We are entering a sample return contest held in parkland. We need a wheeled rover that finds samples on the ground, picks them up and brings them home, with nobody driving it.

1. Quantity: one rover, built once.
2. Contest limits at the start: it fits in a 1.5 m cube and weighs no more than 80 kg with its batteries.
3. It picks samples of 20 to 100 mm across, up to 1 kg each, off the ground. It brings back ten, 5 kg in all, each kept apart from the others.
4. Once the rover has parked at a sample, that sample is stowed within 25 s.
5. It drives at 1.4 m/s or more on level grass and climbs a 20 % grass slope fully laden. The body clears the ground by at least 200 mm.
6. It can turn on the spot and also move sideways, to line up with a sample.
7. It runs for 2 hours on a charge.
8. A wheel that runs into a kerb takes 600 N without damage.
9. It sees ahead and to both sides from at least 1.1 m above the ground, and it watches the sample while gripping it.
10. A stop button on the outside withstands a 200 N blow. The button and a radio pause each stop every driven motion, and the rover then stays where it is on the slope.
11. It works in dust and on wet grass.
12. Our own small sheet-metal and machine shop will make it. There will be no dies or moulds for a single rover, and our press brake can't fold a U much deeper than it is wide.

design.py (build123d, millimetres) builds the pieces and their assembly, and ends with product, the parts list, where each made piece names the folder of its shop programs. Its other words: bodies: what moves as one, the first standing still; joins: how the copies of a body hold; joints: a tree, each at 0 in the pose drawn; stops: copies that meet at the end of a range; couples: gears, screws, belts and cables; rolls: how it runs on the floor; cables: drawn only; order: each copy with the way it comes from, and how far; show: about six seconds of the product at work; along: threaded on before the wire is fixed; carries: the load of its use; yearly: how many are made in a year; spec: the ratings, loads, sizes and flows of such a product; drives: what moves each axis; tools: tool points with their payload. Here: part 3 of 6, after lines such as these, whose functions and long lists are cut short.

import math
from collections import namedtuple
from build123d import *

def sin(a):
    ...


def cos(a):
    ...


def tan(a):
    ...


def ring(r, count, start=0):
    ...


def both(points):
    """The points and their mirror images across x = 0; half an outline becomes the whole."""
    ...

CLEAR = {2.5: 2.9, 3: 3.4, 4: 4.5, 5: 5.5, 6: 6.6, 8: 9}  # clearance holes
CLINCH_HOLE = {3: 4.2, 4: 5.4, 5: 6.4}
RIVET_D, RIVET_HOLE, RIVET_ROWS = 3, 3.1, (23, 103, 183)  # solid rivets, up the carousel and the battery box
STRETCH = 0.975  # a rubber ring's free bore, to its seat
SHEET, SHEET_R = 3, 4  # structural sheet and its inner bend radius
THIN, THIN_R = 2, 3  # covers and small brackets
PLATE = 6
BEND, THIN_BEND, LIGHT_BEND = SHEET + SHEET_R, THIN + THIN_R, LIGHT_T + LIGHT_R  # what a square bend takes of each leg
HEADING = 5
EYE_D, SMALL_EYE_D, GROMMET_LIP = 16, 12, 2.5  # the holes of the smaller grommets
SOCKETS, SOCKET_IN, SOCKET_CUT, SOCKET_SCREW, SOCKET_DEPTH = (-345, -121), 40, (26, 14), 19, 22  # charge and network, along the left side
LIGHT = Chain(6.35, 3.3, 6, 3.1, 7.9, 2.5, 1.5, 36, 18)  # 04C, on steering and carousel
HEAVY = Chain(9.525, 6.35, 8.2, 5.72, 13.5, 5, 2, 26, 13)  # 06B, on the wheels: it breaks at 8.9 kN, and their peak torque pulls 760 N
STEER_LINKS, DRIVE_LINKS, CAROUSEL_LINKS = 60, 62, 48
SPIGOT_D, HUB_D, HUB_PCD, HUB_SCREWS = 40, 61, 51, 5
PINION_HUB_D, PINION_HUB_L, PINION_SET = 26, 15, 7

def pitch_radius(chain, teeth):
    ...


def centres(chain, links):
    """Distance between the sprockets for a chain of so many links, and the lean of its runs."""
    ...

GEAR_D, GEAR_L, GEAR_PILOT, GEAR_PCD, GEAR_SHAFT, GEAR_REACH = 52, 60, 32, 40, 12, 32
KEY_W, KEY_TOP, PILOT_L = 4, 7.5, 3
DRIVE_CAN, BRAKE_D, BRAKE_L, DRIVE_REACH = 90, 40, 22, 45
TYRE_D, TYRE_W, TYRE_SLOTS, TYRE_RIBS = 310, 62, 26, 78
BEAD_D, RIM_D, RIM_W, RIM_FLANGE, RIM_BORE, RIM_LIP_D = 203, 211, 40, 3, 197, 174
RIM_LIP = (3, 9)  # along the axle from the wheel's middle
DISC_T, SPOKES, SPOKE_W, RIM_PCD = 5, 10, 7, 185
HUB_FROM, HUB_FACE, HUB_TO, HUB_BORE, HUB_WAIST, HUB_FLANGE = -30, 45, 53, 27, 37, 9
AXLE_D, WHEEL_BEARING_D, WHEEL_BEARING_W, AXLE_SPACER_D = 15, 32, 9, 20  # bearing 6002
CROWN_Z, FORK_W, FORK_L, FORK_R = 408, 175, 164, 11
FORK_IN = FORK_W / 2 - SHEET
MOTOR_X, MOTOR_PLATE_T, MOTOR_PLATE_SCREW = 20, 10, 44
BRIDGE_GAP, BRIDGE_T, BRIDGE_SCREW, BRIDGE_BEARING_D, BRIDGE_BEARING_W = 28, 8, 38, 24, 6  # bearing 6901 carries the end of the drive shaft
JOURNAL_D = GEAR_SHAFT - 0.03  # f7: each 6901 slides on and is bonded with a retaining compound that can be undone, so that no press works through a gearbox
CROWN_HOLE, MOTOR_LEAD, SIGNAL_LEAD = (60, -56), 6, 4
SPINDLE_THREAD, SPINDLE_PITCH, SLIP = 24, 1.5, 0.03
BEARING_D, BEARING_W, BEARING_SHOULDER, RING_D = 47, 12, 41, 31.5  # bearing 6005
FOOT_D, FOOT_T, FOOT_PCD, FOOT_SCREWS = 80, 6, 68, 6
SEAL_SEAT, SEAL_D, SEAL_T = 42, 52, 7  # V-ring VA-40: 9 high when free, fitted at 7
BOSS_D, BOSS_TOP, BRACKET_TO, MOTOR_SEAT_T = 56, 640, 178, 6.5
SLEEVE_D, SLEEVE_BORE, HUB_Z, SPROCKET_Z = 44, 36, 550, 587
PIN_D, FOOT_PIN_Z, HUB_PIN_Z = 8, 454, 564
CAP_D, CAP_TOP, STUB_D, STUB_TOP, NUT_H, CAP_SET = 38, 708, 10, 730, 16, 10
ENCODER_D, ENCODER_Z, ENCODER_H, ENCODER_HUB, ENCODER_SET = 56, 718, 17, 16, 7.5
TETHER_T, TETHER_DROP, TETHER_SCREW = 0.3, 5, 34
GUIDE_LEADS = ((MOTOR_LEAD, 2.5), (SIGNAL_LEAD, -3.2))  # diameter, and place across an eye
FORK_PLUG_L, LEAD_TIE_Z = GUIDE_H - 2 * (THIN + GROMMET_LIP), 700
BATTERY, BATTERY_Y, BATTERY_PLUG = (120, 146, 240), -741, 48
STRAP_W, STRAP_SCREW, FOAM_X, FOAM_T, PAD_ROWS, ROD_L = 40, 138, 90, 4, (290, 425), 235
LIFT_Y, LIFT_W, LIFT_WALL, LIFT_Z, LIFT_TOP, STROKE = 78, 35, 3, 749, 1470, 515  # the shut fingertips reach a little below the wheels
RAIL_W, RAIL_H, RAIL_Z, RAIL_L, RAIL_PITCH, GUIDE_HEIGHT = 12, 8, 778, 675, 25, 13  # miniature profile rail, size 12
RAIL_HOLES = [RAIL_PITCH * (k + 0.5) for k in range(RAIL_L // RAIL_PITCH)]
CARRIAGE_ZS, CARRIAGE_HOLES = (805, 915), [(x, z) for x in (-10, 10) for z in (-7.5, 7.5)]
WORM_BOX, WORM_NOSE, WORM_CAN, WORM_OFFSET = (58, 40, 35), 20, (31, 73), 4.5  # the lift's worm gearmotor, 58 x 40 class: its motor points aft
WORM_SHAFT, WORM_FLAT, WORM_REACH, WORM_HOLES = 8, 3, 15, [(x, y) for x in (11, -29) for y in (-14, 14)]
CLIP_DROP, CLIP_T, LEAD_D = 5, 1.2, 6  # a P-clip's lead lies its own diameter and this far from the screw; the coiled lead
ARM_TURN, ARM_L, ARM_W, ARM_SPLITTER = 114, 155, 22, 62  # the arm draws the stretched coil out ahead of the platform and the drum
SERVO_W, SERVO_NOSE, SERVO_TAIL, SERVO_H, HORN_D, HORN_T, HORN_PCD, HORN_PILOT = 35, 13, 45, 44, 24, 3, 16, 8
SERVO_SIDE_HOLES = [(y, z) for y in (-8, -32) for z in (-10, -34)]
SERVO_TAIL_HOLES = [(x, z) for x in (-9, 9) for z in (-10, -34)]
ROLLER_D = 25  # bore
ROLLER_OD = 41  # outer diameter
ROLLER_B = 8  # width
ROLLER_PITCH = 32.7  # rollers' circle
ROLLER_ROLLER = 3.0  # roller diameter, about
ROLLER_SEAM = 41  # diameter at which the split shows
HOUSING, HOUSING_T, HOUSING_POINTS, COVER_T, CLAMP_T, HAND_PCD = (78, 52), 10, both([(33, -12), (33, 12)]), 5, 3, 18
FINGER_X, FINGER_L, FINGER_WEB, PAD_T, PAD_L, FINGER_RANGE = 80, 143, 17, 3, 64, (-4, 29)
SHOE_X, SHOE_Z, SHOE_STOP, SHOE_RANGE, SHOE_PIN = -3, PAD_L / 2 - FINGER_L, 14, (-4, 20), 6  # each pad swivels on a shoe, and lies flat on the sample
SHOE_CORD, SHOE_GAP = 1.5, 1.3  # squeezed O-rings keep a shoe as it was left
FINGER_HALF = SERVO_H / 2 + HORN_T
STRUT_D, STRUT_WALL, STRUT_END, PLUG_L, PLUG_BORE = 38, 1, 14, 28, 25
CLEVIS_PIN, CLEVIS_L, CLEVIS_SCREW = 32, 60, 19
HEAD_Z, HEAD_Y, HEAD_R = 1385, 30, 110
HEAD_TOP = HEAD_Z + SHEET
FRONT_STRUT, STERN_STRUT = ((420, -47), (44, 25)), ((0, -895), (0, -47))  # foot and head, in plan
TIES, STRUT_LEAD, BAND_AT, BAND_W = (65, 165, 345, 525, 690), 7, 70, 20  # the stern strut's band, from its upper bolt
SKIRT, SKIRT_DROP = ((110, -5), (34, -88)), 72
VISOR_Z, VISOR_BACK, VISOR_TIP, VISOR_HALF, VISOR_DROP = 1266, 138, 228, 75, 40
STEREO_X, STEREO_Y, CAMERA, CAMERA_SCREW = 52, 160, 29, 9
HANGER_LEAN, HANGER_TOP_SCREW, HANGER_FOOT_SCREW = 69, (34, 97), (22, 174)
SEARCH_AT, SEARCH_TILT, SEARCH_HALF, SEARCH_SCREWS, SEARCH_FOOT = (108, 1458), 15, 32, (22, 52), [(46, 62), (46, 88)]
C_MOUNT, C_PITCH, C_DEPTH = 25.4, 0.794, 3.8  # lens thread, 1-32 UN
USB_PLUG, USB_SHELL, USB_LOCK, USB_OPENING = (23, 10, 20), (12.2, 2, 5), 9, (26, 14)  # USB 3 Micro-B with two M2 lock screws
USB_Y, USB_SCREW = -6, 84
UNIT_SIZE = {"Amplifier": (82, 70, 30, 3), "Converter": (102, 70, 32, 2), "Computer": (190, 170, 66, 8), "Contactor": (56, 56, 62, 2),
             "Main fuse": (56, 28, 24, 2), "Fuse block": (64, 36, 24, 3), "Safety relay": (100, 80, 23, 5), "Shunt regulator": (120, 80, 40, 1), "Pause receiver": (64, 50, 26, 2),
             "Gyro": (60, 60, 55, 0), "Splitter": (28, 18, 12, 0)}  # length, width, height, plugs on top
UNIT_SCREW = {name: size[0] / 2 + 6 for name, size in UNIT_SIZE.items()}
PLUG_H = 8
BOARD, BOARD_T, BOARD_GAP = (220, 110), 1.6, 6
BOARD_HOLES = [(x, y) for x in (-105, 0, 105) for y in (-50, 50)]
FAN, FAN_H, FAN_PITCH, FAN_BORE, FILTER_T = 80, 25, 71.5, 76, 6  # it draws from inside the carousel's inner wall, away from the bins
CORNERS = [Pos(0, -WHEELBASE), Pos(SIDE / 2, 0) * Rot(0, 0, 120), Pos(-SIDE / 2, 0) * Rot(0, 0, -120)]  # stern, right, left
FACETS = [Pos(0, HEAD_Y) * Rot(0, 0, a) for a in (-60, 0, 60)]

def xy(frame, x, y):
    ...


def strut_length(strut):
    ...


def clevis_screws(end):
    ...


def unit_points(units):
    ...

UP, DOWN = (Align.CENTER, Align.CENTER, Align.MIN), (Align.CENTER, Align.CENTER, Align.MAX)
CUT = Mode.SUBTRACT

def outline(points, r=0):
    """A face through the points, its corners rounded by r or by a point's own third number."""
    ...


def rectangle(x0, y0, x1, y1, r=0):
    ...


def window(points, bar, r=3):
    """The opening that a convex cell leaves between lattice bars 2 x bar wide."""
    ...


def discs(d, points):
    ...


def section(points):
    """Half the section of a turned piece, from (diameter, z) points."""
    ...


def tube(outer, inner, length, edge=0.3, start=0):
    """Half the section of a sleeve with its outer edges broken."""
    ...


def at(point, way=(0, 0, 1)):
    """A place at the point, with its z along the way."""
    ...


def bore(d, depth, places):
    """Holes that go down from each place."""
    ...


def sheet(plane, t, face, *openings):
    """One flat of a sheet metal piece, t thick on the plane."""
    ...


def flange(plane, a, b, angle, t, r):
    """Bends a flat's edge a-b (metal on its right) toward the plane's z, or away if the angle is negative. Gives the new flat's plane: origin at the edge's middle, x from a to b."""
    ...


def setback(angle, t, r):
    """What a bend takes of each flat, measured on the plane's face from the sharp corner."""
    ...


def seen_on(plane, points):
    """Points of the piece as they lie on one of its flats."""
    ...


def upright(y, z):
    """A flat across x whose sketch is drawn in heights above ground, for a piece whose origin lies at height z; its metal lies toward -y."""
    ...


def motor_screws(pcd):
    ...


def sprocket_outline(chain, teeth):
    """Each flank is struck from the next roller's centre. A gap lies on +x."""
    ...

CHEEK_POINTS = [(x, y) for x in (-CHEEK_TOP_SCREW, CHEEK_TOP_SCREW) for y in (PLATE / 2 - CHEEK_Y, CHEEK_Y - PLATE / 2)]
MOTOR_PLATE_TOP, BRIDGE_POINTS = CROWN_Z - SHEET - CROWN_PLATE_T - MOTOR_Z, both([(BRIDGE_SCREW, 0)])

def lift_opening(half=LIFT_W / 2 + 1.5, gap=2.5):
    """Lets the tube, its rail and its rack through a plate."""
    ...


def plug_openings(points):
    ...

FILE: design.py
ARM = Pos(-HOUSING[0] / 2 + 2, HOUSING_POINTS[1][1]) * Rot(0, 0, ARM_TURN)
ARM_CLIP = ARM * Pos(ARM_L - 8, (LEAD_D + CLIP_DROP) / 2 - 1)
SPLITTER_POINTS = [xy(ARM, *p) for p in unit_points([("Splitter", (ARM_SPLITTER, 0))])]


def make_lead_arm():
    """Holds the coiled lead's lower end"""
    inner, half = -LIFT_W / 2 - BEND - 2, ARM_W / 2
    with BuildPart() as arm:
        sheet(Plane.XY, SHEET, outline([(inner, -19), (inner, 15), xy(ARM, ARM_L, -half), xy(ARM, ARM_L, half), xy(ARM, 0, half), (-41, -19)], 3),
              discs(CLEAR[3], HOUSING_POINTS[2:]), discs(3, SPLITTER_POINTS), discs(CLEAR[4], [xy(ARM_CLIP, 0, 0)]))
    return arm.part


HAND_POINTS = both([(FINGER_X + x, z + SERVO_H / 2) for x, z in SERVO_TAIL_HOLES])


def make_hand_bar():
    end = FINGER_X + SERVO_W / 2
    with BuildPart() as bar:
        sheet(Plane.XY, PLATE, rectangle(-end, -20, end, 20, 5), discs(CLEAR[2.5], HAND_POINTS), discs(CLEAR[3], ring(HAND_PCD / 2, 4)), discs(5, ring(HORN_PCD / 2, 4, 45)),
              [rectangle(hand * 24, -11, hand * 60, 11, 7) for hand in (1, -1)])
    return bar.part


SHOE_PINS = [(SHOE_X, SHOE_Z), (SHOE_X, SHOE_Z + SHOE_STOP)]  # pivot and stop
SHOE_HALF = FINGER_HALF - SHOE_GAP - THIN_BEND


def make_finger():
    """A channel on the servo's horn and idler, whose ears run on to carry the shoe; the origin is on the pivot and the grip faces -x."""
    half, top, ear, end = FINGER_HALF - THIN_R, -26, HORN_D / 2, PAD_L - FINGER_L + 5
    web = Plane((-FINGER_WEB, 0, 0), x_dir=(0, 1, 0), z_dir=(1, 0, 0))
    with BuildPart() as finger:
        sheet(web, THIN, rectangle(-half, end, half, top))
        for hand in (1, -1):
            side, root = flange(web, *[(hand * half, top), (hand * half, end)][::hand], 90, THIN, THIN_R), THIN_BEND - FINGER_WEB
            shape = seen_on(side, [(root, 0, end), (SHOE_X - 7, 0, SHOE_Z - 7, 5), (SHOE_X + 7, 0, SHOE_Z - 7, 5), (ear, 0, -60, 30), (ear, 0, ear, ear), (root, 0, ear, ear), (root, 0, top)])
            sheet(side, THIN, outline(shape), discs(CLEAR[2.5], seen_on(side, [(x, 0, z) for x, z in ring(HORN_PCD / 2, 4, 45)])), discs(11, seen_on(side, [(1, 0, z) for z in (-36, -56)])),
                  discs(CLEAR[3], seen_on(side, [(x, 0, z) for x, z in SHOE_PINS])))
    return finger.part


def stop_slot(side):
    """Curved about the pivot; its ends meet the stop pin at the ends of the shoe's swing."""
    r, play = SHOE_PIN / 2 + 0.15, math.degrees(0.15 / SHOE_STOP)
    a, b = SHOE_RANGE[0] + play, SHOE_RANGE[1] - play

    def point(angle, out=0, on=0):
        return seen_on(side, [(SHOE_X + (SHOE_STOP + out) * sin(angle) + on * cos(angle), 0, SHOE_Z + (SHOE_STOP + out) * cos(angle) - on * sin(angle))])[0]
    stops = [point(a, r), point((a + b) / 2, r), point(b, r), point(b, 0, r), point(b, -r), point((a + b) / 2, -r), point(a, -r), point(a, 0, -r), point(a, r)]
    return Face(Wire([Edge.make_three_point_arc(*stops[k:k + 3]) for k in range(0, 8, 2)]))


def make_pad_shoe():
    """A channel that swivels between the finger's ears; it is drawn about the finger's pivot."""
    top, root = PAD_L - FINGER_L, THIN_BEND - FINGER_WEB
    web = Plane((-FINGER_WEB, 0, 0), x_dir=(0, 1, 0), z_dir=(1, 0, 0))
    with BuildPart() as shoe:
        sheet(web, THIN, rectangle(-SHOE_HALF, -FINGER_L, SHOE_HALF, top))
        for hand in (1, -1):
            side = flange(web, *[(hand * SHOE_HALF, top), (hand * SHOE_HALF, 8 - FINGER_L)][::hand], 90, THIN, THIN_R)
            shape = seen_on(side, [(root, 0, 8 - FINGER_L), (root + 6, 0, 8 - FINGER_L, 2), (SHOE_X + 12, 0, SHOE_Z, 8), (SHOE_X + 12, 0, SHOE_Z + SHOE_STOP + 6, 5), (root + 6, 0, top, 2), (root, 0, top)])
            sheet(side, THIN, outline(shape), discs(SHOE_PIN + 0.2, seen_on(side, [(SHOE_X, 0, SHOE_Z)])), stop_slot(side))
    return shoe.part


def make_finger_pad():
    with BuildPart() as pad:
        sheet(Plane.XY, PAD_T, rectangle(-SHOE_HALF, 0, SHOE_HALF, PAD_L, 3))
    return pad.part


# ======== Tripod and head
def strut(length):
    """The origin is on the lower bolt, which lies along y."""
    with BuildPart() as pole:
        with Locations((0, 0, -STRUT_END)):
            Cylinder(STRUT_D / 2, length + 2 * STRUT_END, align=UP)
            Cylinder(STRUT_D / 2 - STRUT_WALL, length + 2 * STRUT_END, align=UP, mode=CUT)
        bore(CLEAR[6], STRUT_D + 2, [at((0, STRUT_D / 2 + 1, z), (0, 1, 0)) for z in (0, length)])
    return pole.part


def make_front_strut():
    return strut(strut_length(FRONT_STRUT))


def make_stern_strut():
    return strut(strut_length(STERN_STRUT))


def make_strut_plug():
    """Keeps the bolt from crushing the tube"""
    with BuildPart() as plug:
        revolve(tube(STRUT_D - 2 * STRUT_WALL - 0.2, PLUG_BORE, PLUG_L, 1, -PLUG_L / 2), Axis.Z)
        bore(CLEAR[6], STRUT_D, [at((0, STRUT_D / 2, 0), (0, 1, 0))])
    return plug.part


def make_clevis():
    half, reach, pin = CLEVIS_L / 2, STRUT_D / 2 - THIN_R, CLEVIS_PIN - THIN_BEND
    with BuildPart() as clevis:
        sheet(Plane.XY, THIN, rectangle(-half, -reach, half, reach), discs(CLEAR[4], both([(CLEVIS_SCREW, 0)])))
        for hand in (1, -1):
            ear = flange(Plane.XY, (-hand * half, hand * reach), (hand * half, hand * reach), 90, THIN, THIN_R)
            sheet(ear, THIN, outline(both([(half, 0), (half, 7), (7, pin + 10, 8)])), discs(CLEAR[6], [(0, pin)]))
    return clevis.part


HANGER_POINTS = [xy(facet, *p) for facet in FACETS for p in both([HANGER_TOP_SCREW])]


def make_head_plate():
    """Joins the three struts and carries the cameras; two lattice skirts stiffen it aft."""
    (a, b), half = SKIRT, math.dist(*SKIRT) / 2
    corner, drop = HEAD_R / cos(30), SKIRT_DROP
    with BuildPart() as head:
        sheet(Plane.XY, SHEET, outline(both([b, a, (corner, HEAD_Y, 5), (corner / 2, HEAD_Y + HEAD_R, 5)])), lift_opening(30, 8), discs(CLINCH_HOLE[4], clevis_screws(1)),
              discs(3, [*HANGER_POINTS, *both(SEARCH_FOOT), *both([(USB_SCREW, USB_Y)])]))
        for hand in (1, -1):
            skirt = flange(Plane.XY, *[(hand * x, y) for x, y in SKIRT][::hand], -90, SHEET, SHEET_R)
            sheet(skirt, SHEET, outline(both([(half, 0), (half, 14), (0, drop + 6, 6)])), window([(3 - half, 11), (half - 3, 11), (0, drop)], 3.5))
    return head.part


def make_hanger():
    """A slanted lattice from the head plate down to a stereo head; the origin is on the head's upright axis."""
    drop, top, foot = HEAD_TOP - VISOR_Z - THIN, 46, 32
    knee, root = HEAD_R + 3, setback(HANGER_LEAN, THIN, THIN_R)
    length = drop / sin(HANGER_LEAN) - setback(-HANGER_LEAN, THIN, THIN_R) - root
    start, belly = knee - setback(-HANGER_LEAN, THIN, THIN_R), 66
    a, b, c, d, e = (3 - top, 7), (top - 3, 7), (belly - 3, length - 14), (3 - belly, length - 14), (0, length - 14)
    with BuildPart() as hanger:
        sheet(Plane.XY, THIN, outline(both([(top, HANGER_TOP_SCREW[1] - 8, 4), (top, start)])), discs(CLEAR[3], both([HANGER_TOP_SCREW])))
        flat = flange(Plane.XY, (-top, start), (top, start), -HANGER_LEAN, THIN, THIN_R)
        sheet(flat, THIN, outline(both([(top, 0), (top, 6), (belly + 1, length - 10, 3), (foot, length - 10), (foot, length)])), [window(cell, 3, 2.5) for cell in ([a, b, e], [b, c, e], [a, e, d])])
        tab, screw = flange(flat, (-foot, length), (foot, length), HANGER_LEAN, THIN, THIN_R), HANGER_FOOT_SCREW[1] - knee - drop / tan(HANGER_LEAN) - root
        sheet(tab, THIN, outline(both([(foot, 0), (foot, screw + 7, 4)])), discs(CLEAR[3], both([(HANGER_FOOT_SCREW[0], screw)])))
    return hanger.part


def make_visor():
    """Roof and back of a stereo head."""
    back = VISOR_BACK + THIN_BEND
    with BuildPart() as visor:
        sheet(Plane.XY, THIN, outline(both([(VISOR_HALF, back), (VISOR_HALF, VISOR_TIP, 8)])), discs(CLINCH_HOLE[3], both([HANGER_FOOT_SCREW])), discs(CLEAR[3], both([(STEREO_X, STEREO_Y + y) for y in (-CAMERA_SCREW, CAMERA_SCREW)])))
        wall = flange(Plane.XY, (VISOR_HALF, back), (-VISOR_HALF, back), -90, THIN, THIN_R)
        sheet(wall, THIN, outline(both([(VISOR_HALF, 0), (VISOR_HALF, VISOR_DROP - THIN_R, 4)])), plug_openings(both([(STEREO_X, CAMERA / 2 - THIN_R)])))
    return visor.part


SEARCH_ROOF = Pos(0, SEARCH_AT[0], SEARCH_AT[1] - HEAD_TOP) * Rot(-SEARCH_TILT, 0, 0)


def make_search_bracket():
    """A tilted roof over the search camera, on two lattice sides."""
    roof, half, span, (x, y0), (_, y1) = Plane(SEARCH_ROOF), SEARCH_HALF - THIN_BEND, 62, *SEARCH_FOOT
    with BuildPart() as bracket:
        sheet(roof, THIN, outline(both([(half, 0), (half, 140, 8)])), discs(CLEAR[3], [(0, y) for y in SEARCH_SCREWS]))
        for hand in (1, -1):
            side = flange(roof, *[(hand * half, span), (hand * half, 0)][::hand], -90, THIN, THIN_R)
            aft, fore, heel, toe = (-hand * -span / 2, 0), (hand * -span / 2, 0), *seen_on(side, [(0, y0 - 9, THIN_BEND), (0, y1 + 9, THIN_BEND)])
            ankle, instep = seen_on(side, [(0, y0 - 9, THIN_BEND + 9), (0, y1 + 9, THIN_BEND + 7)])
            sheet(side, THIN, outline([aft, fore, (fore[0], 10), instep, toe, heel, ankle]), window([(aft[0], 4), (fore[0], 8), instep, ankle], 7))
            foot, reach = flange(side, *[toe, heel][::hand], 90, THIN, THIN_R), (y1 - y0) / 2 + 9
            screw = x - SEARCH_HALF - THIN_R
            sheet(foot, THIN, outline(both([(reach, 0), (reach, screw + 6, 3)])), discs(CLEAR[3], both([((y1 - y0) / 2, screw)])))
    return bracket.part


# ======== Bought parts
CAP_HEADS = {2.5: (4.5, 2.5, 2), 3: (5.5, 3, 2.5), 4: (7, 4, 3), 5: (8.5, 5, 4), 6: (10, 6, 5)}  # ISO 4762: head diameter, height, key
BUTTON_HEADS = {3: (5.7, 1.65, 2), 4: (7.6, 2.2, 2.5), 5: (9.5, 2.75, 3), 8: (14, 4.4, 5)}  # ISO 7380
LOCK_NUTS = {4: (7, 3.2, 5), 5: (8, 4.7, 6.2), 6: (10, 5.2, 7)}  # ISO 10511: across flats, hexagon's height, whole height
CLINCH_BODY = {3: (6.3, 1.5), 4: (7.9, 2), 5: (8.7, 2)}  # diameter, height


def hexagon(across):
    return outline(ring(across / 2 / cos(30), 6))


def turned(*points):
    with BuildPart() as part:
        revolve(section(points), Axis.Z)
    return part.part


def make_screw(d, length, button):
    head, high, key = (BUTTON_HEADS if button else CAP_HEADS)[d]
    crown = [(head, 0.2 * high), (0.78 * head, 0.7 * high), (0.5 * head, high)] if button else [(head, 0.9 * high), (head - 0.2 * high, high)]
    with BuildPart() as screw:
        revolve(section([(0, -length), (0.8 * d, -length), (d, 0.1 * d - length), (d, 0), (head, 0), *crown, (0, high)]), Axis.Z)
        extrude(hexagon(key).moved(Pos(0, 0, high)), amount=-0.55 * high, mode=CUT)
    return screw.part


def make_set_screw(length):
    with BuildPart() as screw:
        revolve(section([(0, -length), (3, -length), (4, 0.5 - length), (4, 0), (0, 0)]), Axis.Z)
        extrude(hexagon(2), amount=-2, mode=CUT)
    return screw.part


def make_nut(d, across, high, whole):
    with BuildPart() as nut:
        extrude(hexagon(across), amount=high)
        Cylinder(0.47 * across, whole, align=UP)
        bore(d, whole, [Pos(0, 0, whole)])
    return nut.part


def make_clinch_nut(d):
    body, high = CLINCH_BODY[d]
    return turned((d, -0.9), (CLINCH_HOLE[d], -0.9), (CLINCH_HOLE[d], 0), (body, 0), (body, high), (d, high))


def make_rivet(grip):
    """As set, with a round head on each side of the sheets."""
    head = [(RIVET_D, 0), (5.2, 0), (4.6, 0.9), (2.8, 1.6), (0, 1.8)]
    return turned(*head[::-1], *((d, -grip - z) for d, z in head))


def make_hexagon_screw(length):
    """ISO 4017 M5."""
    with BuildPart() as screw:
        revolve(section([(0, -length), (4, -length), (5, 0.5 - length), (5, 0), (0, 0)]), Axis.Z)
        extrude(hexagon(8), amount=3.5)
    return screw.part


def make_spring_pin(d, length):
    """ISO 8752, as it sits in its hole; free, it is about 0.5 larger."""
    with BuildPart() as pin:
        revolve(tube(d, 0.62 * d, length, 0.5), Axis.Z)
        extrude(rectangle(0, -0.3, d, 0.3), amount=length, mode=CUT)
    return pin.part


def make_ring(outer, inner, width):
    return turned((inner, 0), (outer, 0), (outer, width), (inner, width))


def make_roller_outer_ring():
    p, h, c = ROLLER_PITCH / 2, ROLLER_ROLLER * 0.707, ROLLER_B / 2
    with BuildPart() as ring:
        with BuildSketch(Plane.XZ):
            with BuildLine():  # the V is the rollers' track
                Polyline((p + 0.25, 0), (ROLLER_OD / 2, 0), (ROLLER_OD / 2, ROLLER_B), (p + 0.25, ROLLER_B), (p + 0.25, c + h), (p + 0.25 + h, c), (p + 0.25, c - h), close=True)
            make_face()
        revolve(axis=Axis.Z)
        chamfer(ring.edges().filter_by(GeomType.CIRCLE).group_by(SortBy.RADIUS)[-1], ROLLER_B * 0.05)
        with BuildSketch(Plane.XZ):
            with Locations((ROLLER_SEAM / 2, c)):
                Rectangle(0.8, ROLLER_B * 0.04)
        revolve(axis=Axis.Z, mode=Mode.SUBTRACT)
    return ring.part

def make_roller_inner_ring():
    p, h, c = ROLLER_PITCH / 2, ROLLER_ROLLER * 0.707, ROLLER_B / 2
    with BuildPart() as ring:
        with BuildSketch(Plane.XZ):
            with BuildLine():
                Polyline((ROLLER_D / 2, 0), (p - 0.25, 0), (p - 0.25, c - h), (p, c - h), (p + h, c), (p, c + h), (p - 0.25, c + h), (p - 0.25, ROLLER_B), (ROLLER_D / 2, ROLLER_B), close=True)
            make_face()
        revolve(axis=Axis.Z)
        chamfer(ring.edges().filter_by(GeomType.CIRCLE).group_by(SortBy.RADIUS)[0], ROLLER_B * 0.05)
        with BuildSketch(Plane.XZ):
            with Locations((ROLLER_SEAM / 2, c)):
                Rectangle(0.8, ROLLER_B * 0.04)
        revolve(axis=Axis.Z, mode=Mode.SUBTRACT)
    return ring.part


def chain_rollers(chain, links, phase):
    """Roller centres, with the large sprocket on the origin and a gap of it at the phase angle; also the angle of a gap in the small one, which lies on +x."""
    (c, lean), big, small = centres(chain, links), pitch_radius(chain, chain.big), pitch_radius(chain, chain.small)
    run, wrap, shift = c * cos(lean) / chain.pitch, chain.small * (0.5 - lean / 180), (90 - lean - phase) % (360 / chain.big) * chain.big / 360
    rollers = []
    for s in (k + shift for k in range(links)):
        if s < run:
            rollers.append(Vector(big, -s * chain.pitch).rotate(Axis.Z, 90 - lean))
        elif s < run + wrap:
            rollers.append(Vector(c, 0) + Vector(small, 0).rotate(Axis.Z, 90 - lean - (s - run) * 360 / chain.small))
        elif s < 2 * run + wrap:
            rollers.append(Vector(c, 0) + Vector(small, (run + wrap - s) * chain.pitch).rotate(Axis.Z, lean - 90))
        else:
            rollers.append(Vector(big, 0).rotate(Axis.Z, lean - 90 - (s - 2 * run - wrap) * 360 / chain.big))
    return rollers, (90 - lean - (shift - run) * 360 / chain.small) % (360 / chain.small)


def make_chain(chain, links, phase):
    rollers, edges = chain_rollers(chain, links, phase)[0], {1: [], -1: []}
    waists = [((p + q) / 2, (q - p).normalized().rotate(Axis.Z, 90)) for p, q in zip(rollers, rollers[1:] + rollers[:1])]
    for k, p in enumerate(rollers):
        (a, m), (b, n) = waists[k - 1], waists[k]
        for hand in edges:
            edges[hand].append(Edge.make_three_point_arc(a + m * (hand * 0.36 * chain.plate), p + (m + n).normalized() * (hand * chain.plate / 2), b + n * (hand * 0.36 * chain.plate)))
    band = Face(Wire(edges[1]), [Wire(edges[-1])])
    plates = [Solid.extrude(band.moved(Pos(0, 0, hand * chain.inner / 2)), (0, 0, hand * (chain.width - chain.inner) / 2)) for hand in edges]
    return plates[0].fuse(plates[1], *(Solid.make_cylinder(chain.roller / 2, chain.inner + 1, Plane((p.X, p.Y, -chain.inner / 2 - 0.5))) for p in rollers))


def keyed(d, flat=None):
    """Section of a motor shaft: with its key, or with a flat, on +x."""
    shaft = discs(d, [(0, 0)])[0]
    return shaft - rectangle(flat, -d, d, d) if flat else shaft.fuse(rectangle(0, -KEY_W / 2, KEY_TOP, KEY_W / 2)).clean()


def make_pinion(chain, shaft):
    """The teeth lie on z = 0, the hub toward -z."""
    with BuildPart() as pinion:
        extrude(sprocket_outline(chain, chain.small), amount=chain.tooth / 2, both=True)
        Cylinder(PINION_HUB_D / 2, PINION_HUB_L, align=DOWN)
        extrude(shaft, amount=PINION_HUB_L + 1, both=True, mode=CUT)
        bore(4, PINION_HUB_D / 2, [at((PINION_HUB_D / 2, 0, -PINION_SET), (1, 0, 0))])
    return pinion.part


def make_gearhead(d, length, pilot, pcd, screw, shaft):
    """The face lies on z = 0 and the shaft points to +z."""
    with BuildPart() as head:
        revolve(section([(0, -length), (d, -length), (d, -13), (d - 1, -13), (d - 1, -12), (d, -12), (d, -0.5), (d - 1, 0), (pilot, 0), (pilot, PILOT_L), (shaft + 0.2, PILOT_L), (shaft + 0.2, -10), (0, -10)]), Axis.Z)
        bore(screw, 10, [Pos(x, y) for x, y in ring(pcd / 2, 4, 45)])
    return head.part


def make_can(d, start, length):
    """A length of a gearmotor, that begins so far behind its face."""
    return turned((0, -start), (d - 1, -start), (d, -start - 0.5), (d, 1 - start - length), (d - 2, -start - length), (0, -start - length))


def make_brake():
    end = -GEAR_L - DRIVE_CAN - BRAKE_L
    return turned((0, end + BRAKE_L), (BRAKE_D, end + BRAKE_L), (BRAKE_D, end + 2), (BRAKE_D - 4, end), (8, end), (8, end - 5), (0, end - 5))


def make_output(d, reach, flat=None):
    """Its key or flat ends where the standard shaft does; a long shaft runs on as a journal."""
    start = 12
    with BuildPart() as shaft:
        revolve(section([(0, -9.8), (d, -9.8), (d, start), (0, start)]), Axis.Z)
        extrude(keyed(d, flat).moved(Pos(0, 0, start)), amount=min(reach, GEAR_REACH) - start, dir=(0, 0, 1))
        if reach > GEAR_REACH:
            revolve(tube(JOURNAL_D, 0, reach - start, 0.5, start), Axis.Z)
    return shaft.part


def make_face_seal():
    """Stretched on its seat; the lip is drawn bent, as it bears on the bracket."""
    inner = STRETCH * SEAL_SEAT
    return turned((inner, 0), (SEAL_D - 4, 0), (SEAL_D, 3), (SEAL_SEAT + 3, 4.2), (SEAL_D + 0.6, SEAL_T - 0.7), (SEAL_D - 0.6, SEAL_T + 0.3), (inner, 5))


def make_tyre():
    """Airless: slots through the sidewalls give it its spring. It is stretched onto the rim."""
    r, half, bead = TYRE_D / 2, TYRE_W / 2, RIM_W / 2 - RIM_FLANGE
    side = [(STRETCH * BEAD_D / 2, bead), (STRETCH * RIM_D / 2, bead), (STRETCH * RIM_D / 2, half - 6), (RIM_D / 2 + 8, half - 1), (r - 16, half)]
    with BuildPart() as tyre:
        with BuildSketch(Plane.XZ):
            with BuildLine():
                Polyline(*side[::-1], *((x, -z) for x, z in side))
                RadiusArc((r - 16, -half), (r - 3, 11 - half), -16)
                ThreePointArc((r - 3, 11 - half), (r, 0), (r - 3, half - 11))
                RadiusArc((r - 3, half - 11), (r - 16, half), -16)
            make_face()
        revolve(axis=Axis.Z)
        with BuildSketch():
            with PolarLocations(0, TYRE_SLOTS):
                add(outline([(RIM_D / 2 + 10, -5), (r - 14, -7), (r - 14, 7), (RIM_D / 2 + 10, 5)], 3))
            with PolarLocations(r, TYRE_RIBS, 180 / TYRE_RIBS):
                Rectangle(7, 3.5)
        extrude(amount=TYRE_W, both=True, mode=CUT)
    return tyre.part


def make_encoder_case():
    with BuildPart() as case:
        Cylinder(ENCODER_D / 2, ENCODER_H, align=UP)
        fillet(case.edges().group_by(Axis.Z)[-1], 2)
        extrude(rectangle(-9, 20, 9, 48, 2).moved(Pos(0, 0, 4)), amount=9)  # plug
        bore(ENCODER_HUB + 0.2, 14, [Pos(0, 0, 14)])
    return case.part


def make_encoder_tether():
    """The spring plate under the case: stiff against turning, and soft every other way."""
    knee, foot, t = ENCODER_D / 2 - 8, TETHER_SCREW - 5, TETHER_T
    edge = [(knee, 0), (foot, t - TETHER_DROP), (TETHER_SCREW + 5, t - TETHER_DROP)]
    with BuildPart() as tether:
        sheet(upright(5, 0), 10, outline([*both(edge[::-1]), *both([(x, z - t) for x, z in edge[::-1]])[::-1]]))
        extrude(discs(2 * knee - 4, [(0, 0)])[0], amount=-t)
        bore(ENCODER_HUB + 4, t, [Pos()])
        bore(CLEAR[3], TETHER_DROP, [Pos(x, y) for x, y in both([(TETHER_SCREW, 0)])])
    return tether.part


def make_encoder_hub():
    with BuildPart() as hub:
        revolve(tube(ENCODER_HUB, STUB_D + SLIP, STUB_TOP - CAP_TOP), Axis.Z)
        bore(4, ENCODER_HUB / 2, [at((ENCODER_HUB / 2, 0, ENCODER_SET), (1, 0, 0))])
    return hub.part


SERVO_HOLES = [*(((x, -SERVO_TAIL, z), (0, -1, 0)) for x, z in SERVO_TAIL_HOLES),
               *(((hand * SERVO_W / 2, y, z), (hand, 0, 0)) for hand in (1, -1) for y, z in SERVO_SIDE_HOLES)]
HORN_HOLES = [((x, y, z), (0, 0, way)) for z, way in ((HORN_T, 1), (-SERVO_H - HORN_T, -1)) for x, y in ring(HORN_PCD / 2, 4, 45)]


def make_servo_case():
    """The front face lies on z = 0 and the tail points to -y."""
    with BuildPart() as case:
        extrude(rectangle(-SERVO_W / 2, -SERVO_TAIL, SERVO_W / 2, SERVO_NOSE, 2), amount=-SERVO_H)
        bore(HORN_D + 0.4, 2.2, [Pos(), at((0, 0, -SERVO_H), (0, 0, -1))])
        bore(8.2, SERVO_H, [Pos()])
        bore(2.5, 5, [at(*hole) for hole in SERVO_HOLES])
        extrude(rectangle(-11, -33, 11, -26).moved(Pos(0, 0, -SERVO_H)), amount=5, mode=CUT)  # two bus sockets
    return case.part


def make_servo_output():
    end = -SERVO_H
    with BuildPart() as output:
        revolve(section([(0, HORN_T - 2), (HORN_PILOT, HORN_T - 2), (HORN_PILOT, HORN_T), (HORN_D, HORN_T), (HORN_D, -2), (8, -2), (8, end + 2), (HORN_D, end + 2), (HORN_D, end - HORN_T), (0, end - HORN_T)]), Axis.Z)
        bore(2.5, HORN_T + 2, [at(*hole) for hole in HORN_HOLES])
    return output.part


WORM_TAPS = [((x, y, 0), (0, 0, 1)) for x, y in WORM_HOLES]
WORM_TAIL = Vector(WORM_NOSE - WORM_BOX[0] - WORM_CAN[1], WORM_OFFSET, -WORM_BOX[2] / 2)


def make_worm_case():
    """Its face lies on z = 0, and its motor and encoder point to -x."""
    length, width, high = WORM_BOX
    with BuildPart() as case:
        extrude(rectangle(WORM_NOSE - length, -width / 2, WORM_NOSE, width / 2, 5), amount=-high)
        add(Solid.make_cylinder(WORM_CAN[0] / 2 - 0.1, WORM_CAN[1] + 5, Plane(WORM_TAIL, z_dir=(1, 0, 0))))
        bore(WORM_SHAFT + 0.2, 20, [Pos()])
        bore(18, 0.5, [Pos()])
        bore(4, 8, [at(*hole) for hole in WORM_TAPS])
    return case.part


def make_worm_output():
    with BuildPart() as shaft:
        revolve(section([(0, -19.8), (WORM_SHAFT, -19.8), (WORM_SHAFT, 3), (0, 3)]), Axis.Z)
        extrude(keyed(WORM_SHAFT, WORM_FLAT).moved(Pos(0, 0, 3)), amount=WORM_REACH - 3, dir=(0, 0, 1))
    return shaft.part


STANDOFF_TAPS = [((0, 0, way * FINGER_HALF), (0, 0, way)) for way in (1, -1)]


def make_standoff():
    with BuildPart() as pin:
        Cylinder(SHOE_PIN / 2, 2 * FINGER_HALF)
        bore(3, 8, [at(*hole) for hole in STANDOFF_TAPS])
    return pin.part


def make_rail():
    """Along z from its lower end, its underside on y = 0."""
    with BuildPart() as rail:
        extrude(outline(both([(RAIL_W / 2, 0), (RAIL_W / 2, 4.5), (RAIL_W / 2 - 1, 5.5), (RAIL_W / 2, 6.5), (RAIL_W / 2, RAIL_H)])), amount=RAIL_L)
        bore(6, 4.5, [at((0, RAIL_H, z), (0, 1, 0)) for z in RAIL_HOLES])
        bore(3.5, RAIL_H, [at((0, RAIL_H, z), (0, 1, 0)) for z in RAIL_HOLES])
    return rail.part


CARRIAGE_TAPS = [((x, GUIDE_HEIGHT, z), (0, 1, 0)) for x, z in CARRIAGE_HOLES]


def make_carriage():
    half = RAIL_W / 2 + 0.05
    with BuildPart() as carriage:
        extrude(outline(both([(half, RAIL_H + 0.05), (half, 6.5), (half - 1, 5.5), (half, 4.5), (half, 3), (13.5, 3), (13.5, GUIDE_HEIGHT)])), amount=17.35, both=True)
        bore(3, 3.5, [at(*hole) for hole in CARRIAGE_TAPS])
    return carriage.part


CAMERA_TAPS = [((0, y, 0), (0, 0, 1)) for y in (-CAMERA_SCREW, CAMERA_SCREW)]
SEARCH_TAPS = [((0, y, 0), (0, 0, 1)) for y in SEARCH_SCREWS]


USB_SEAT = Pos(0, -CAMERA / 2, -CAMERA / 2) * Rot(90, 0, 0)
USB_TAPS = [((x, -CAMERA / 2, -CAMERA / 2), (0, -1, 0)) for x in (-USB_LOCK, USB_LOCK)]


def make_camera(size, start, end, taps, socket=False):
    """Hangs from its mounting face on z = 0, and looks along +y."""
    with BuildPart() as camera:
        extrude(rectangle(-size / 2, -size, size / 2, 0, 2).moved(Plane.XZ.offset(-end).location), amount=end - start)
        bore(C_MOUNT, C_DEPTH, [at((0, end, -size / 2), (0, 1, 0))])
        bore(3, 5, [at(*hole) for hole in taps])
        if socket:
            with Locations(USB_SEAT):
                Box(*(side + 0.1 for side in USB_SHELL), align=DOWN, mode=CUT)
            bore(2, 4, [at(*hole) for hole in USB_TAPS])
    return camera.part


def make_camera_plug():
    """Its face lies on z = 0; its shell and lock screws point to -z."""
    with BuildPart() as plug:
        extrude(rectangle(-USB_PLUG[0] / 2, -USB_PLUG[1] / 2, USB_PLUG[0] / 2, USB_PLUG[1] / 2, 3), amount=USB_PLUG[2])
        Box(*USB_SHELL, align=DOWN)
        with Locations((-USB_LOCK, 0), (USB_LOCK, 0)):
            Cylinder(1, 3, align=DOWN)
            Cylinder(2, USB_PLUG[2] + 4, align=UP)
    return plug.part


def make_lens(d, length):
    """Points along +z from its flange."""
    return turned((0, -C_DEPTH), (C_MOUNT, -C_DEPTH), (C_MOUNT, 0), (d, 0), (d, length / 2), (d - 1.5, length / 2), (d - 1.5, length / 2 + 2), (d, length / 2 + 2), (d, length), (d - 4, length), (d - 7, length - 3), (0, length - 2))


def make_unit(name, fins=0):
    """A boxed unit on a base with two screw ears."""
    screw, (length, width, high, plugs) = UNIT_SCREW[name], UNIT_SIZE[name]
    with BuildPart() as unit:
        extrude(rectangle(-screw - 5, -8, screw + 5, 8, 3), amount=3)
        extrude(rectangle(-length / 2, -width / 2, length / 2, width / 2, 4), amount=high)
        bore(CLEAR[3], 3, [Pos(x, 0, 3) for x in (-screw, screw)])
        if fins:
            with Locations((0, 0, high)), GridLocations(0, (width - 8) / fins, 1, fins):
                Box(length, 4, 10, mode=CUT)
        if plugs:
            with Locations((0, 0, high - 5)), GridLocations(length / plugs, 0, plugs, 1):
                Box(14, 20, 5 + PLUG_H, align=UP)
    return unit.part


def make_battery():
    with BuildPart() as pack:
        Box(*BATTERY, align=UP)
        fillet(pack.edges().filter_by(Axis.Z), 6)
        with Locations((0, BATTERY_PLUG, BATTERY[2])):
            Box(36, 24, 2 * PLUG_H, align=UP)  # two-pole plug
    return pack.part


def make_fan():
    with BuildPart() as fan:
        extrude(rectangle(-FAN / 2, -FAN / 2, FAN / 2, FAN / 2, 4), amount=FAN_H)
        bore(FAN_BORE, FAN_H, [Pos(0, 0, FAN_H)])
        bore(4.3, FAN_H, [Pos(x, y, FAN_H) for x, y in ring(FAN_PITCH / 2 / cos(45), 4, 45)])
        Cylinder(17.5, FAN_H - 2, align=UP)
        with Locations((0, 0, 1.5)), PolarLocations(FAN_BORE / 4, 4):
            Box(FAN_BORE / 2 + 1, 4, 3)  # struts
        for k in range(7):
            add(Solid.make_box(21, 18, 1.2, Plane((15, -9, 0))).moved(Rot(0, 0, 360 * k / 7) * Pos(0, 0, 13) * Rot(40, 0, 0)))  # blades
    return fan.part


def make_usb_hub():
    with BuildPart() as hub:
        extrude(rectangle(-118, -12, 118, 12, 4), amount=17)
        bore(CLEAR[3], 17, [Pos(x, 0, 17) for x in (-USB_SCREW, USB_SCREW)])
        with Locations((0, 12, 9)), GridLocations(20, 0, 7, 1):
            Box(13, 12, 6, mode=CUT)
    return hub.part


def make_lamp():
    with BuildPart() as lamp:
        extrude(rectangle(-8, -21, 8, 21, 5), amount=3)
        extrude(rectangle(-8, -13, 8, 13, 5), amount=13)
        fillet(lamp.edges().group_by(Axis.Z)[-1], 4)
        bore(CLEAR[3], 3, [Pos(0, y, 3) for y in (-17, 17)])
    return lamp.part


ACTION_STUD, TRIPOD_D, TRIPOD_PITCH = (-22, 0, 99), 6.35, 1.27  # tripod thread, 1/4-20 UNC


def make_action_mount():
    with BuildPart() as mount:
        revolve(section([(0, 0), (56, 0), (56, 8), (36, 20), (0, 20)]), Axis.Z)
        sheet(upright(8, 0), 16, outline([(-10, 18), (-10, 32), (-34, 38), (-34, 90), (-22, 90), (-22, 108), (-50, 108), (-50, 26)], 3))
        add(Solid.make_cylinder(TRIPOD_D / 2, 6, Plane(ACTION_STUD, z_dir=(1, 0, 0))))
    return mount.part


def make_action_camera():
    with BuildPart() as camera:
        sheet(upright(19, 0), 38, rectangle(-22, 80, 40, 134, 7))
        extrude(rectangle(-14, 88, 32, 126, 4).moved(upright(-17, 0).location), amount=2, mode=CUT)  # back door
        add(Solid.make_cylinder(13, 8, Plane((22, 19, 116), z_dir=(0, 1, 0))))  # lens port
        bore(TRIPOD_D, 7, [at(ACTION_STUD, (-1, 0, 0))])
    return camera.part


def make_stop_contacts():
    with BuildPart() as contacts:
        extrude(rectangle(-14.5, -14.5, 14.5, 14.5, 2).moved(Pos(0, 0, -19)), amount=6)
        with Locations((-5, 0, -19), (5, 0, -19)):
            Box(9.7, 38, 28, align=DOWN)
    return contacts.part


def make_grommet(hole, panel, lip, *ways):
    """Its tapered lip snaps through a panel whose face lies on z = 0; ways: diameter and place of each bore."""
    with BuildPart() as grommet:
        revolve(section([(0, 2), (hole + 4, 2), (hole + 6, 1), (hole + 6, 0), (hole, 0), (hole, -panel), (hole + lip, -panel), (hole - 1, -panel - GROMMET_LIP), (0, -panel - GROMMET_LIP)]), Axis.Z)
        for d, (x, y) in ways:
            bore(d, 2 + panel + GROMMET_LIP, [Pos(x, y, 2)])
    return grommet.part


def make_fork_plug():
    """Both halves, mated."""
    with BuildPart() as plug:
        revolve(section([(0, 0), (13, 0), (16, 7), (16, 15), (18, 15), (18, FORK_PLUG_L - 15), (16, FORK_PLUG_L - 15), (16, FORK_PLUG_L - 7), (13, FORK_PLUG_L), (0, FORK_PLUG_L)]), Axis.Z)
    return plug.part


def make_lead_tie():
    """Closed round a fork's two leads."""
    (d0, x0), (d1, x1) = GUIDE_LEADS
    with BuildPart() as tie:
        sheet(Plane.XY, 2.5, rectangle(x1 - d1 / 2 - 1, -d0 / 2 - 1, x0 + d0 / 2 + 1, d0 / 2 + 1, d0 / 2), rectangle(x1 - d1 / 2, -d0 / 2, x0 + d0 / 2, d0 / 2, d1 / 2))
        extrude(rectangle(-2, d0 / 2 + 0.5, 2, d0 / 2 + 4), amount=2.5)
    return tie.part


def make_socket():
    """A flush panel socket with two screw ears."""
    w, h = (size / 2 for size in SOCKET_CUT)
    with BuildPart() as socket:
        extrude(rectangle(-SOCKET_SCREW - 4, -h - 3, SOCKET_SCREW + 4, h + 3, 3), amount=2)
        extrude(rectangle(-w, -h, w, h, 1), amount=-SOCKET_DEPTH)
        extrude(rectangle(4 - w, 2 - h, w - 4, h - 2).moved(Pos(0, 0, 2)), amount=-12, mode=CUT)
        bore(CLEAR[3], 2, [Pos(x, 0, 2) for x in (-SOCKET_SCREW, SOCKET_SCREW)])
    return socket.part


def make_foam_pad():
    """Hangs from its adhesive face; drawn as fitted, squeezed by a third from its 6 mm."""
    with BuildPart() as pad:
        Box(STRAP_W, STRAP_W, FOAM_T, align=DOWN)
    return pad.part


def make_gasket(opening, wide, free, gap):
    """Foam tape laid round an opening in the deck; drawn at its free height, which the cover squeezes by a third."""
    with BuildPart() as gasket:
        sheet(Plane.XY.offset(0.6 * (gap - free)), free, window(both(opening), -wide, 12 + wide), outline(both(opening), 12))
    return gasket.part


def make_o_ring(inner, cord):
    with BuildPart() as seal:
        Torus((inner + cord) / 2, cord / 2)
    return seal.part


def make_filter():
    """A frame with its mat, under the fan."""
    with BuildPart() as frame:
        extrude(rectangle(-FAN / 2, -FAN / 2, FAN / 2, FAN / 2, 4), amount=FILTER_T)
        bore(FAN_BORE, FILTER_T - 3, [Pos(0, 0, FILTER_T)])
        bore(4.3, FILTER_T, [Pos(x, y, FILTER_T) for x, y in ring(FAN_PITCH / 2 / cos(45), 4, 45)])
    return frame.part


def make_p_clip(lead, screw):
    """Its screw hole is on the origin, and the lead runs along x."""
    middle, across = lead / 2 + CLIP_T, Plane.YZ.offset(-5)
    with BuildPart() as clip:
        sheet(across, 10, rectangle(-lead - CLIP_DROP, 0, screw + 1, 2 * CLIP_T).fuse(*discs(2 * middle, [(-lead - CLIP_DROP, middle)])).clean(), discs(lead, [(-lead - CLIP_DROP, middle)]))
        bore(CLEAR[screw], 2 * CLIP_T, [Pos(0, 0, 2 * CLIP_T)])
    return clip.part


def make_cable_tie():
    """Closed round a strut and the lead that lies along it on -x."""
    r, lead = STRUT_D / 2, STRUT_LEAD / 2 + 0.1
    with BuildPart() as tie:
        with BuildSketch():
            for grow, mode in ((1.2, Mode.ADD), (0, CUT)):
                lean = math.degrees(math.asin((r - lead) / (r + lead)))
                Circle(r + grow, mode=mode)
                with Locations((-r - lead, 0)):
                    Circle(lead + grow, mode=mode)
                add(outline([(x, hand * y) for hand in (1, -1) for x, y in [(-(r + grow) * sin(lean), (r + grow) * cos(lean)), (-r - lead - (lead + grow) * sin(lean), (lead + grow) * cos(lean))][::hand]]), mode=mode)
            with Locations((0, r + 3)):
                Rectangle(7, 5)
        extrude(amount=4.8)
    return tie.part


BOARD_PLUGS = {"battery plus": (-84, -38), "battery minus": (-88, 38), "to contactor": (-98, -18), "from contactor": (-98, 8),
               "left module": (-62, 44), "stern module": (-40, 44), "right module": (-18, 44), "shunt": (18, 44), "lift": (42, 44), "carousel": (62, 44), "servos": (82, 44), "lamps": (101, 4),
               "charger": (-58, -46), "main switch": (-44, -46), "logic": (-29, -46), "safety": (20, -46), "keep-alive": (40, -46), "hub": (60, -46)}
LARGE_FUSES, FUSE_PEG = {name: (x + 3.6, y - 18) for name, (x, y) in BOARD_PLUGS.items() if name.endswith(("module", "shunt"))}, 2.4  # each holder stands on a peg


def make_power_board():
    """Shares out the battery's current, and fuses each load"""
    with BuildPart() as board:
        sheet(Plane.XY, BOARD_T, rectangle(-BOARD[0] / 2, -BOARD[1] / 2, BOARD[0] / 2, BOARD[1] / 2), discs(3.2, BOARD_HOLES), discs(FUSE_PEG, LARGE_FUSES.values()))
    return board.part


# ======== Where each copy stands, which body it moves with, and the order of assembly
# Every screw in tapped metal, and every set screw, goes in with medium threadlocker. It cracks PC and ABS, so the action camera's stud
# and the screws of lamps, USB hub, pause receiver and fan filter go in dry.
PLACES, BODIES, JOINS, JOINTS, STOPS, COUPLES, DRIVES, ORDER, CABLES = {}, {"frame": []}, [], [], [], [], [], [], []
X, Y, Z = Vector(1, 0, 0), Vector(0, 1, 0), Vector(0, 0, 1)
FLIP = Rot(180, 0, 0)
MODULES = ("stern", "right", "left")
FORKS = [Pos(corner.position) * Rot(0, 0, HEADING + turn) for corner, turn in zip(CORNERS, (0, 0, 180))]  # both front motors point inboard


def way(frame, v=Z):
    return (frame * Pos(v)).position - frame.position


def fit(piece, place, body="frame"):
    """Sets down one copy and gives its name."""
    PLACES.setdefault(piece, []).append(place)
    name = f"{piece}-{len(PLACES[piece])}"
    BODIES.setdefault(body, []).append(name)
    return name


def put(steps, names, direction=Z, travel=40, path=None):
    """A step of the assembly: the copies come in from that direction, or back along a path of straight moves."""
    how = {"path": [list(move) for move in path]} if path else {"from": [round(v, 6) for v in direction], "travel": travel}
    steps.append({"put": [names] if isinstance(names, str) else names, **how})
    return names


def aside(steps, name, group, *how, **more):
    steps.append({"group": name, "steps": group})
    put(steps, f"@{name}", *how, **more)


def fasten(steps, piece, places, body="frame", travel=None, path=None):
    """Screws, nuts or pins that all go in along their own z."""
    length = travel or float(piece.rpartition("x")[2]) + 3
    return put(steps, [fit(piece, place, body) for place in places], way(places[0]), length, path)


def over(frame, points, z, down=False):
    return [frame * Pos(x, y, z) * (FLIP if down else Rot()) for x, y in points]


def clinch(steps, host, d, places):
    JOINS.extend([nut, host, "press"] for nut in fasten(steps, f"Clinch nut M{d}", places, travel=3))


def grommets(steps, piece, host, places, body="frame"):
    JOINS.extend([grommet, host, "snap"] for grommet in fasten(steps, piece, places, body, 8))


def hinge(name, on, frame, axis=Z, **more):
    JOINTS.append({"name": name, "type": "hinge", "on": on, "moves": name, "at": list(frame.position), "axis": [round(v, 6) for v in way(frame, axis)], **more})


def bearing(steps, size, place, inner_body, outer_body, housing, direction):
    """Presses a bearing into its housing, and gives the name of its inner ring."""
    inner, outer = put(steps, [fit(f"Bearing {size} inner ring", place, inner_body), fit(f"Bearing {size} outer ring", place, outer_body)], direction, 20)
    JOINS.append([outer, housing, "press"])
    return inner


def upper_bearing(steps, frame, body, housing, spindle):
    inner = bearing(steps, 6005, frame * Pos(0, 0, BOSS_TOP - BEARING_W), body, "frame", housing, Z)
    JOINS.append([inner, spindle, "press"])  # a tap fit (js5), down to the hub's nose


def gearmotor(steps, kind, parts, face, plane, chain, links, phase, body, rotor, travel):
    """Sets a gearmotor on its face; gives its two driving parts and the place of its pinion, whose set screw looks away from the chain."""
    pinion = plane * Pos(centres(chain, links)[0], 0) * Rot(0, 0, chain_rollers(chain, links, phase)[1])
    case = [fit(f"{kind} {part}", face, body) for part in parts]
    output = fit(f"{kind} output", pinion * Pos(0, 0, -(pinion.position - face.position).length), rotor)
    put(steps, [*case, output], -way(face), travel)
    hinge(rotor, body, face)
    return [case[0], output], pinion


def chain_pinion(steps, piece, place, seat, screw, rotor, direction):
    pinion = put(steps, fit(piece, place, rotor), direction, 35)
    fasten(steps, f"Set screw M4x{screw}", [place * at((seat + screw, 0, -PINION_SET), X)], rotor)
    return pinion


def chain_drive(steps, piece, place, body, joint, rotor, pinion, sprocket):
    chain = fit(piece, place, body)
    steps.append({"put": [chain], "in_place": "threaded"})  # closed with a connecting link
    COUPLES.append({"follows": rotor, "drive": joint, "between": [pinion, sprocket], "belt": chain})


def spindle_foot(steps, frame, body, screw):
    foot = put(steps, fit("Spindle foot", frame * Pos(0, 0, CROWN_Z), body))
    fasten(steps, screw, over(frame, ring(FOOT_PCD / 2, FOOT_SCREWS), CROWN_Z + FOOT_T), body)
    return foot


def cross_pin(steps, frame, z, length, body, hosts):
    pin = fit(f"Spring pin {PIN_D}x{length}", frame * at((-length / 2, 0, z), X), body)
    put(steps, pin, way(frame, X), length + 5)
    JOINS.extend([pin, host, "press"] for host in hosts)


def sprocket_hub(frame, body):
    steps = []
    hub = put(steps, fit("Sprocket hub", frame * Pos(0, 0, HUB_Z), body))
    sprocket = put(steps, fit("Sprocket", frame * Pos(0, 0, SPROCKET_Z), body), Z, 45)
    fasten(steps, "Button screw M4x8", over(frame, ring(HUB_PCD / 2, HUB_SCREWS), SPROCKET_Z + LIGHT.tooth), body)
    return steps, hub, sprocket


def spindle_nut(steps, piece, frame, body):
    place = frame * Pos(0, 0, BOSS_TOP)
    put(steps, fit(piece, place, body), Z, 20)
    fasten(steps, "Set screw M4x6", [place * at((SPINDLE_THREAD / 2 + 6, 0, CAP_SET), X)], body)


def wheel(name, frame, fork):
    """A wheel on its axle, built aside."""
    steps, body, out = [], f"{name} wheel", way(frame)
    hub = put(steps, fit("Wheel hub", frame, body), out)
    bearing(steps, 6002, frame * Pos(0, 0, HUB_FROM), fork, body, hub, -out)
    put(steps, fit("Bearing spacer", frame * Pos(0, 0, HUB_FROM + WHEEL_BEARING_W), fork), out, 80)
    bearing(steps, 6002, frame * Pos(0, 0, HUB_TO - WHEEL_BEARING_W), fork, body, hub, out)
    put(steps, fit("Spoke disc", frame * Pos(0, 0, RIM_LIP[0] - DISC_T), body), -out)
    fasten(steps, "Button screw M4x12", over(frame, ring(HUB_PCD / 2, HUB_SCREWS), RIM_LIP[0] - DISC_T, True), body)
    rim = put(steps, fit("Rim", frame, body), out, 80)
    fasten(steps, "Button screw M4x12", over(frame, ring(RIM_PCD / 2, HUB_SCREWS), RIM_LIP[0] - DISC_T, True), body)
    sprocket = put(steps, fit("Wheel sprocket", frame * Pos(0, 0, HUB_FACE), body), out)
    fasten(steps, "Button screw M4x12", over(frame, ring(HUB_PCD / 2, HUB_SCREWS), HUB_FACE + HEAVY.tooth), body)
    tyre = put(steps, fit("Tyre", frame, body), out, 90)
    JOINS.append([tyre, rim, "press"])
    put(steps, fit("Axle", frame, fork), out, 150)
    put(steps, fit("Long axle spacer", frame * Pos(0, 0, -FORK_IN), fork), -out, 60)
    put(steps, fit("Short axle spacer", frame * Pos(0, 0, HUB_TO), fork), out, 40)
    return steps, sprocket


def wheel_drive(name, face, plane, fork):
    """Gearmotor, pinion and the bridge beyond it, built aside on the motor plate; a spanner reaches all six screws that hold the chain's tension."""
    steps, rotor, out, group = [], f"{name} drive pinion", way(face), []
    put(steps, fit("Motor plate", face, fork))
    by, place = gearmotor(steps, "Drive", ("gearhead", "motor", "brake"), face, plane, HEAVY, DRIVE_LINKS, 0, fork, rotor, 55)
    DRIVES.append({"joint": f"{name} wheel", "by": by, "rated": 16, "peak": 30, "speed": 600, "brake": True})
    fasten(steps, "Washer M5", over(face, motor_screws(GEAR_PCD), MOTOR_PLATE_T), fork, 5)
    fasten(steps, "Hexagon screw M5x20", over(face, motor_screws(GEAR_PCD), MOTOR_PLATE_T + 1), fork)
    pinion = chain_pinion(steps, "Drive pinion", place, KEY_TOP, 5, rotor, out)
    put(steps, [fit("Bridge spacer", seat, fork) for seat in over(face, BRIDGE_POINTS, MOTOR_PLATE_T)], out)
    seat = face * Pos(0, 0, MOTOR_PLATE_T + BRIDGE_GAP)
    JOINS.append([bearing(group, 6901, seat, rotor, fork, put(group, fit("Shaft bridge", seat, fork)), -out), by[1], "glue"])
    aside(steps, f"{name} bridge", group, out, 15)
    fasten(steps, "Washer M5", over(seat, BRIDGE_POINTS, BRIDGE_T), fork, 5)
    fasten(steps, "Hexagon screw M5x45", over(seat, BRIDGE_POINTS, BRIDGE_T + 1), fork)
    return steps, rotor, pinion


def guide_angle(corner, frame):
    """Where the cable guide stands, seen from the fork."""
    return math.degrees(math.atan2(*tuple(way(frame.inverse() * corner, -Y))[1::-1]))


CROWN_ANGLE = math.degrees(math.atan2(*CROWN_HOLE[::-1]))
CROWN_CLIP = Pos(*CHEEK_POINTS[0], CROWN_Z) * Rot(0, 0, 180)  # at the motor's end of the crown: up to there the signal lead lies free
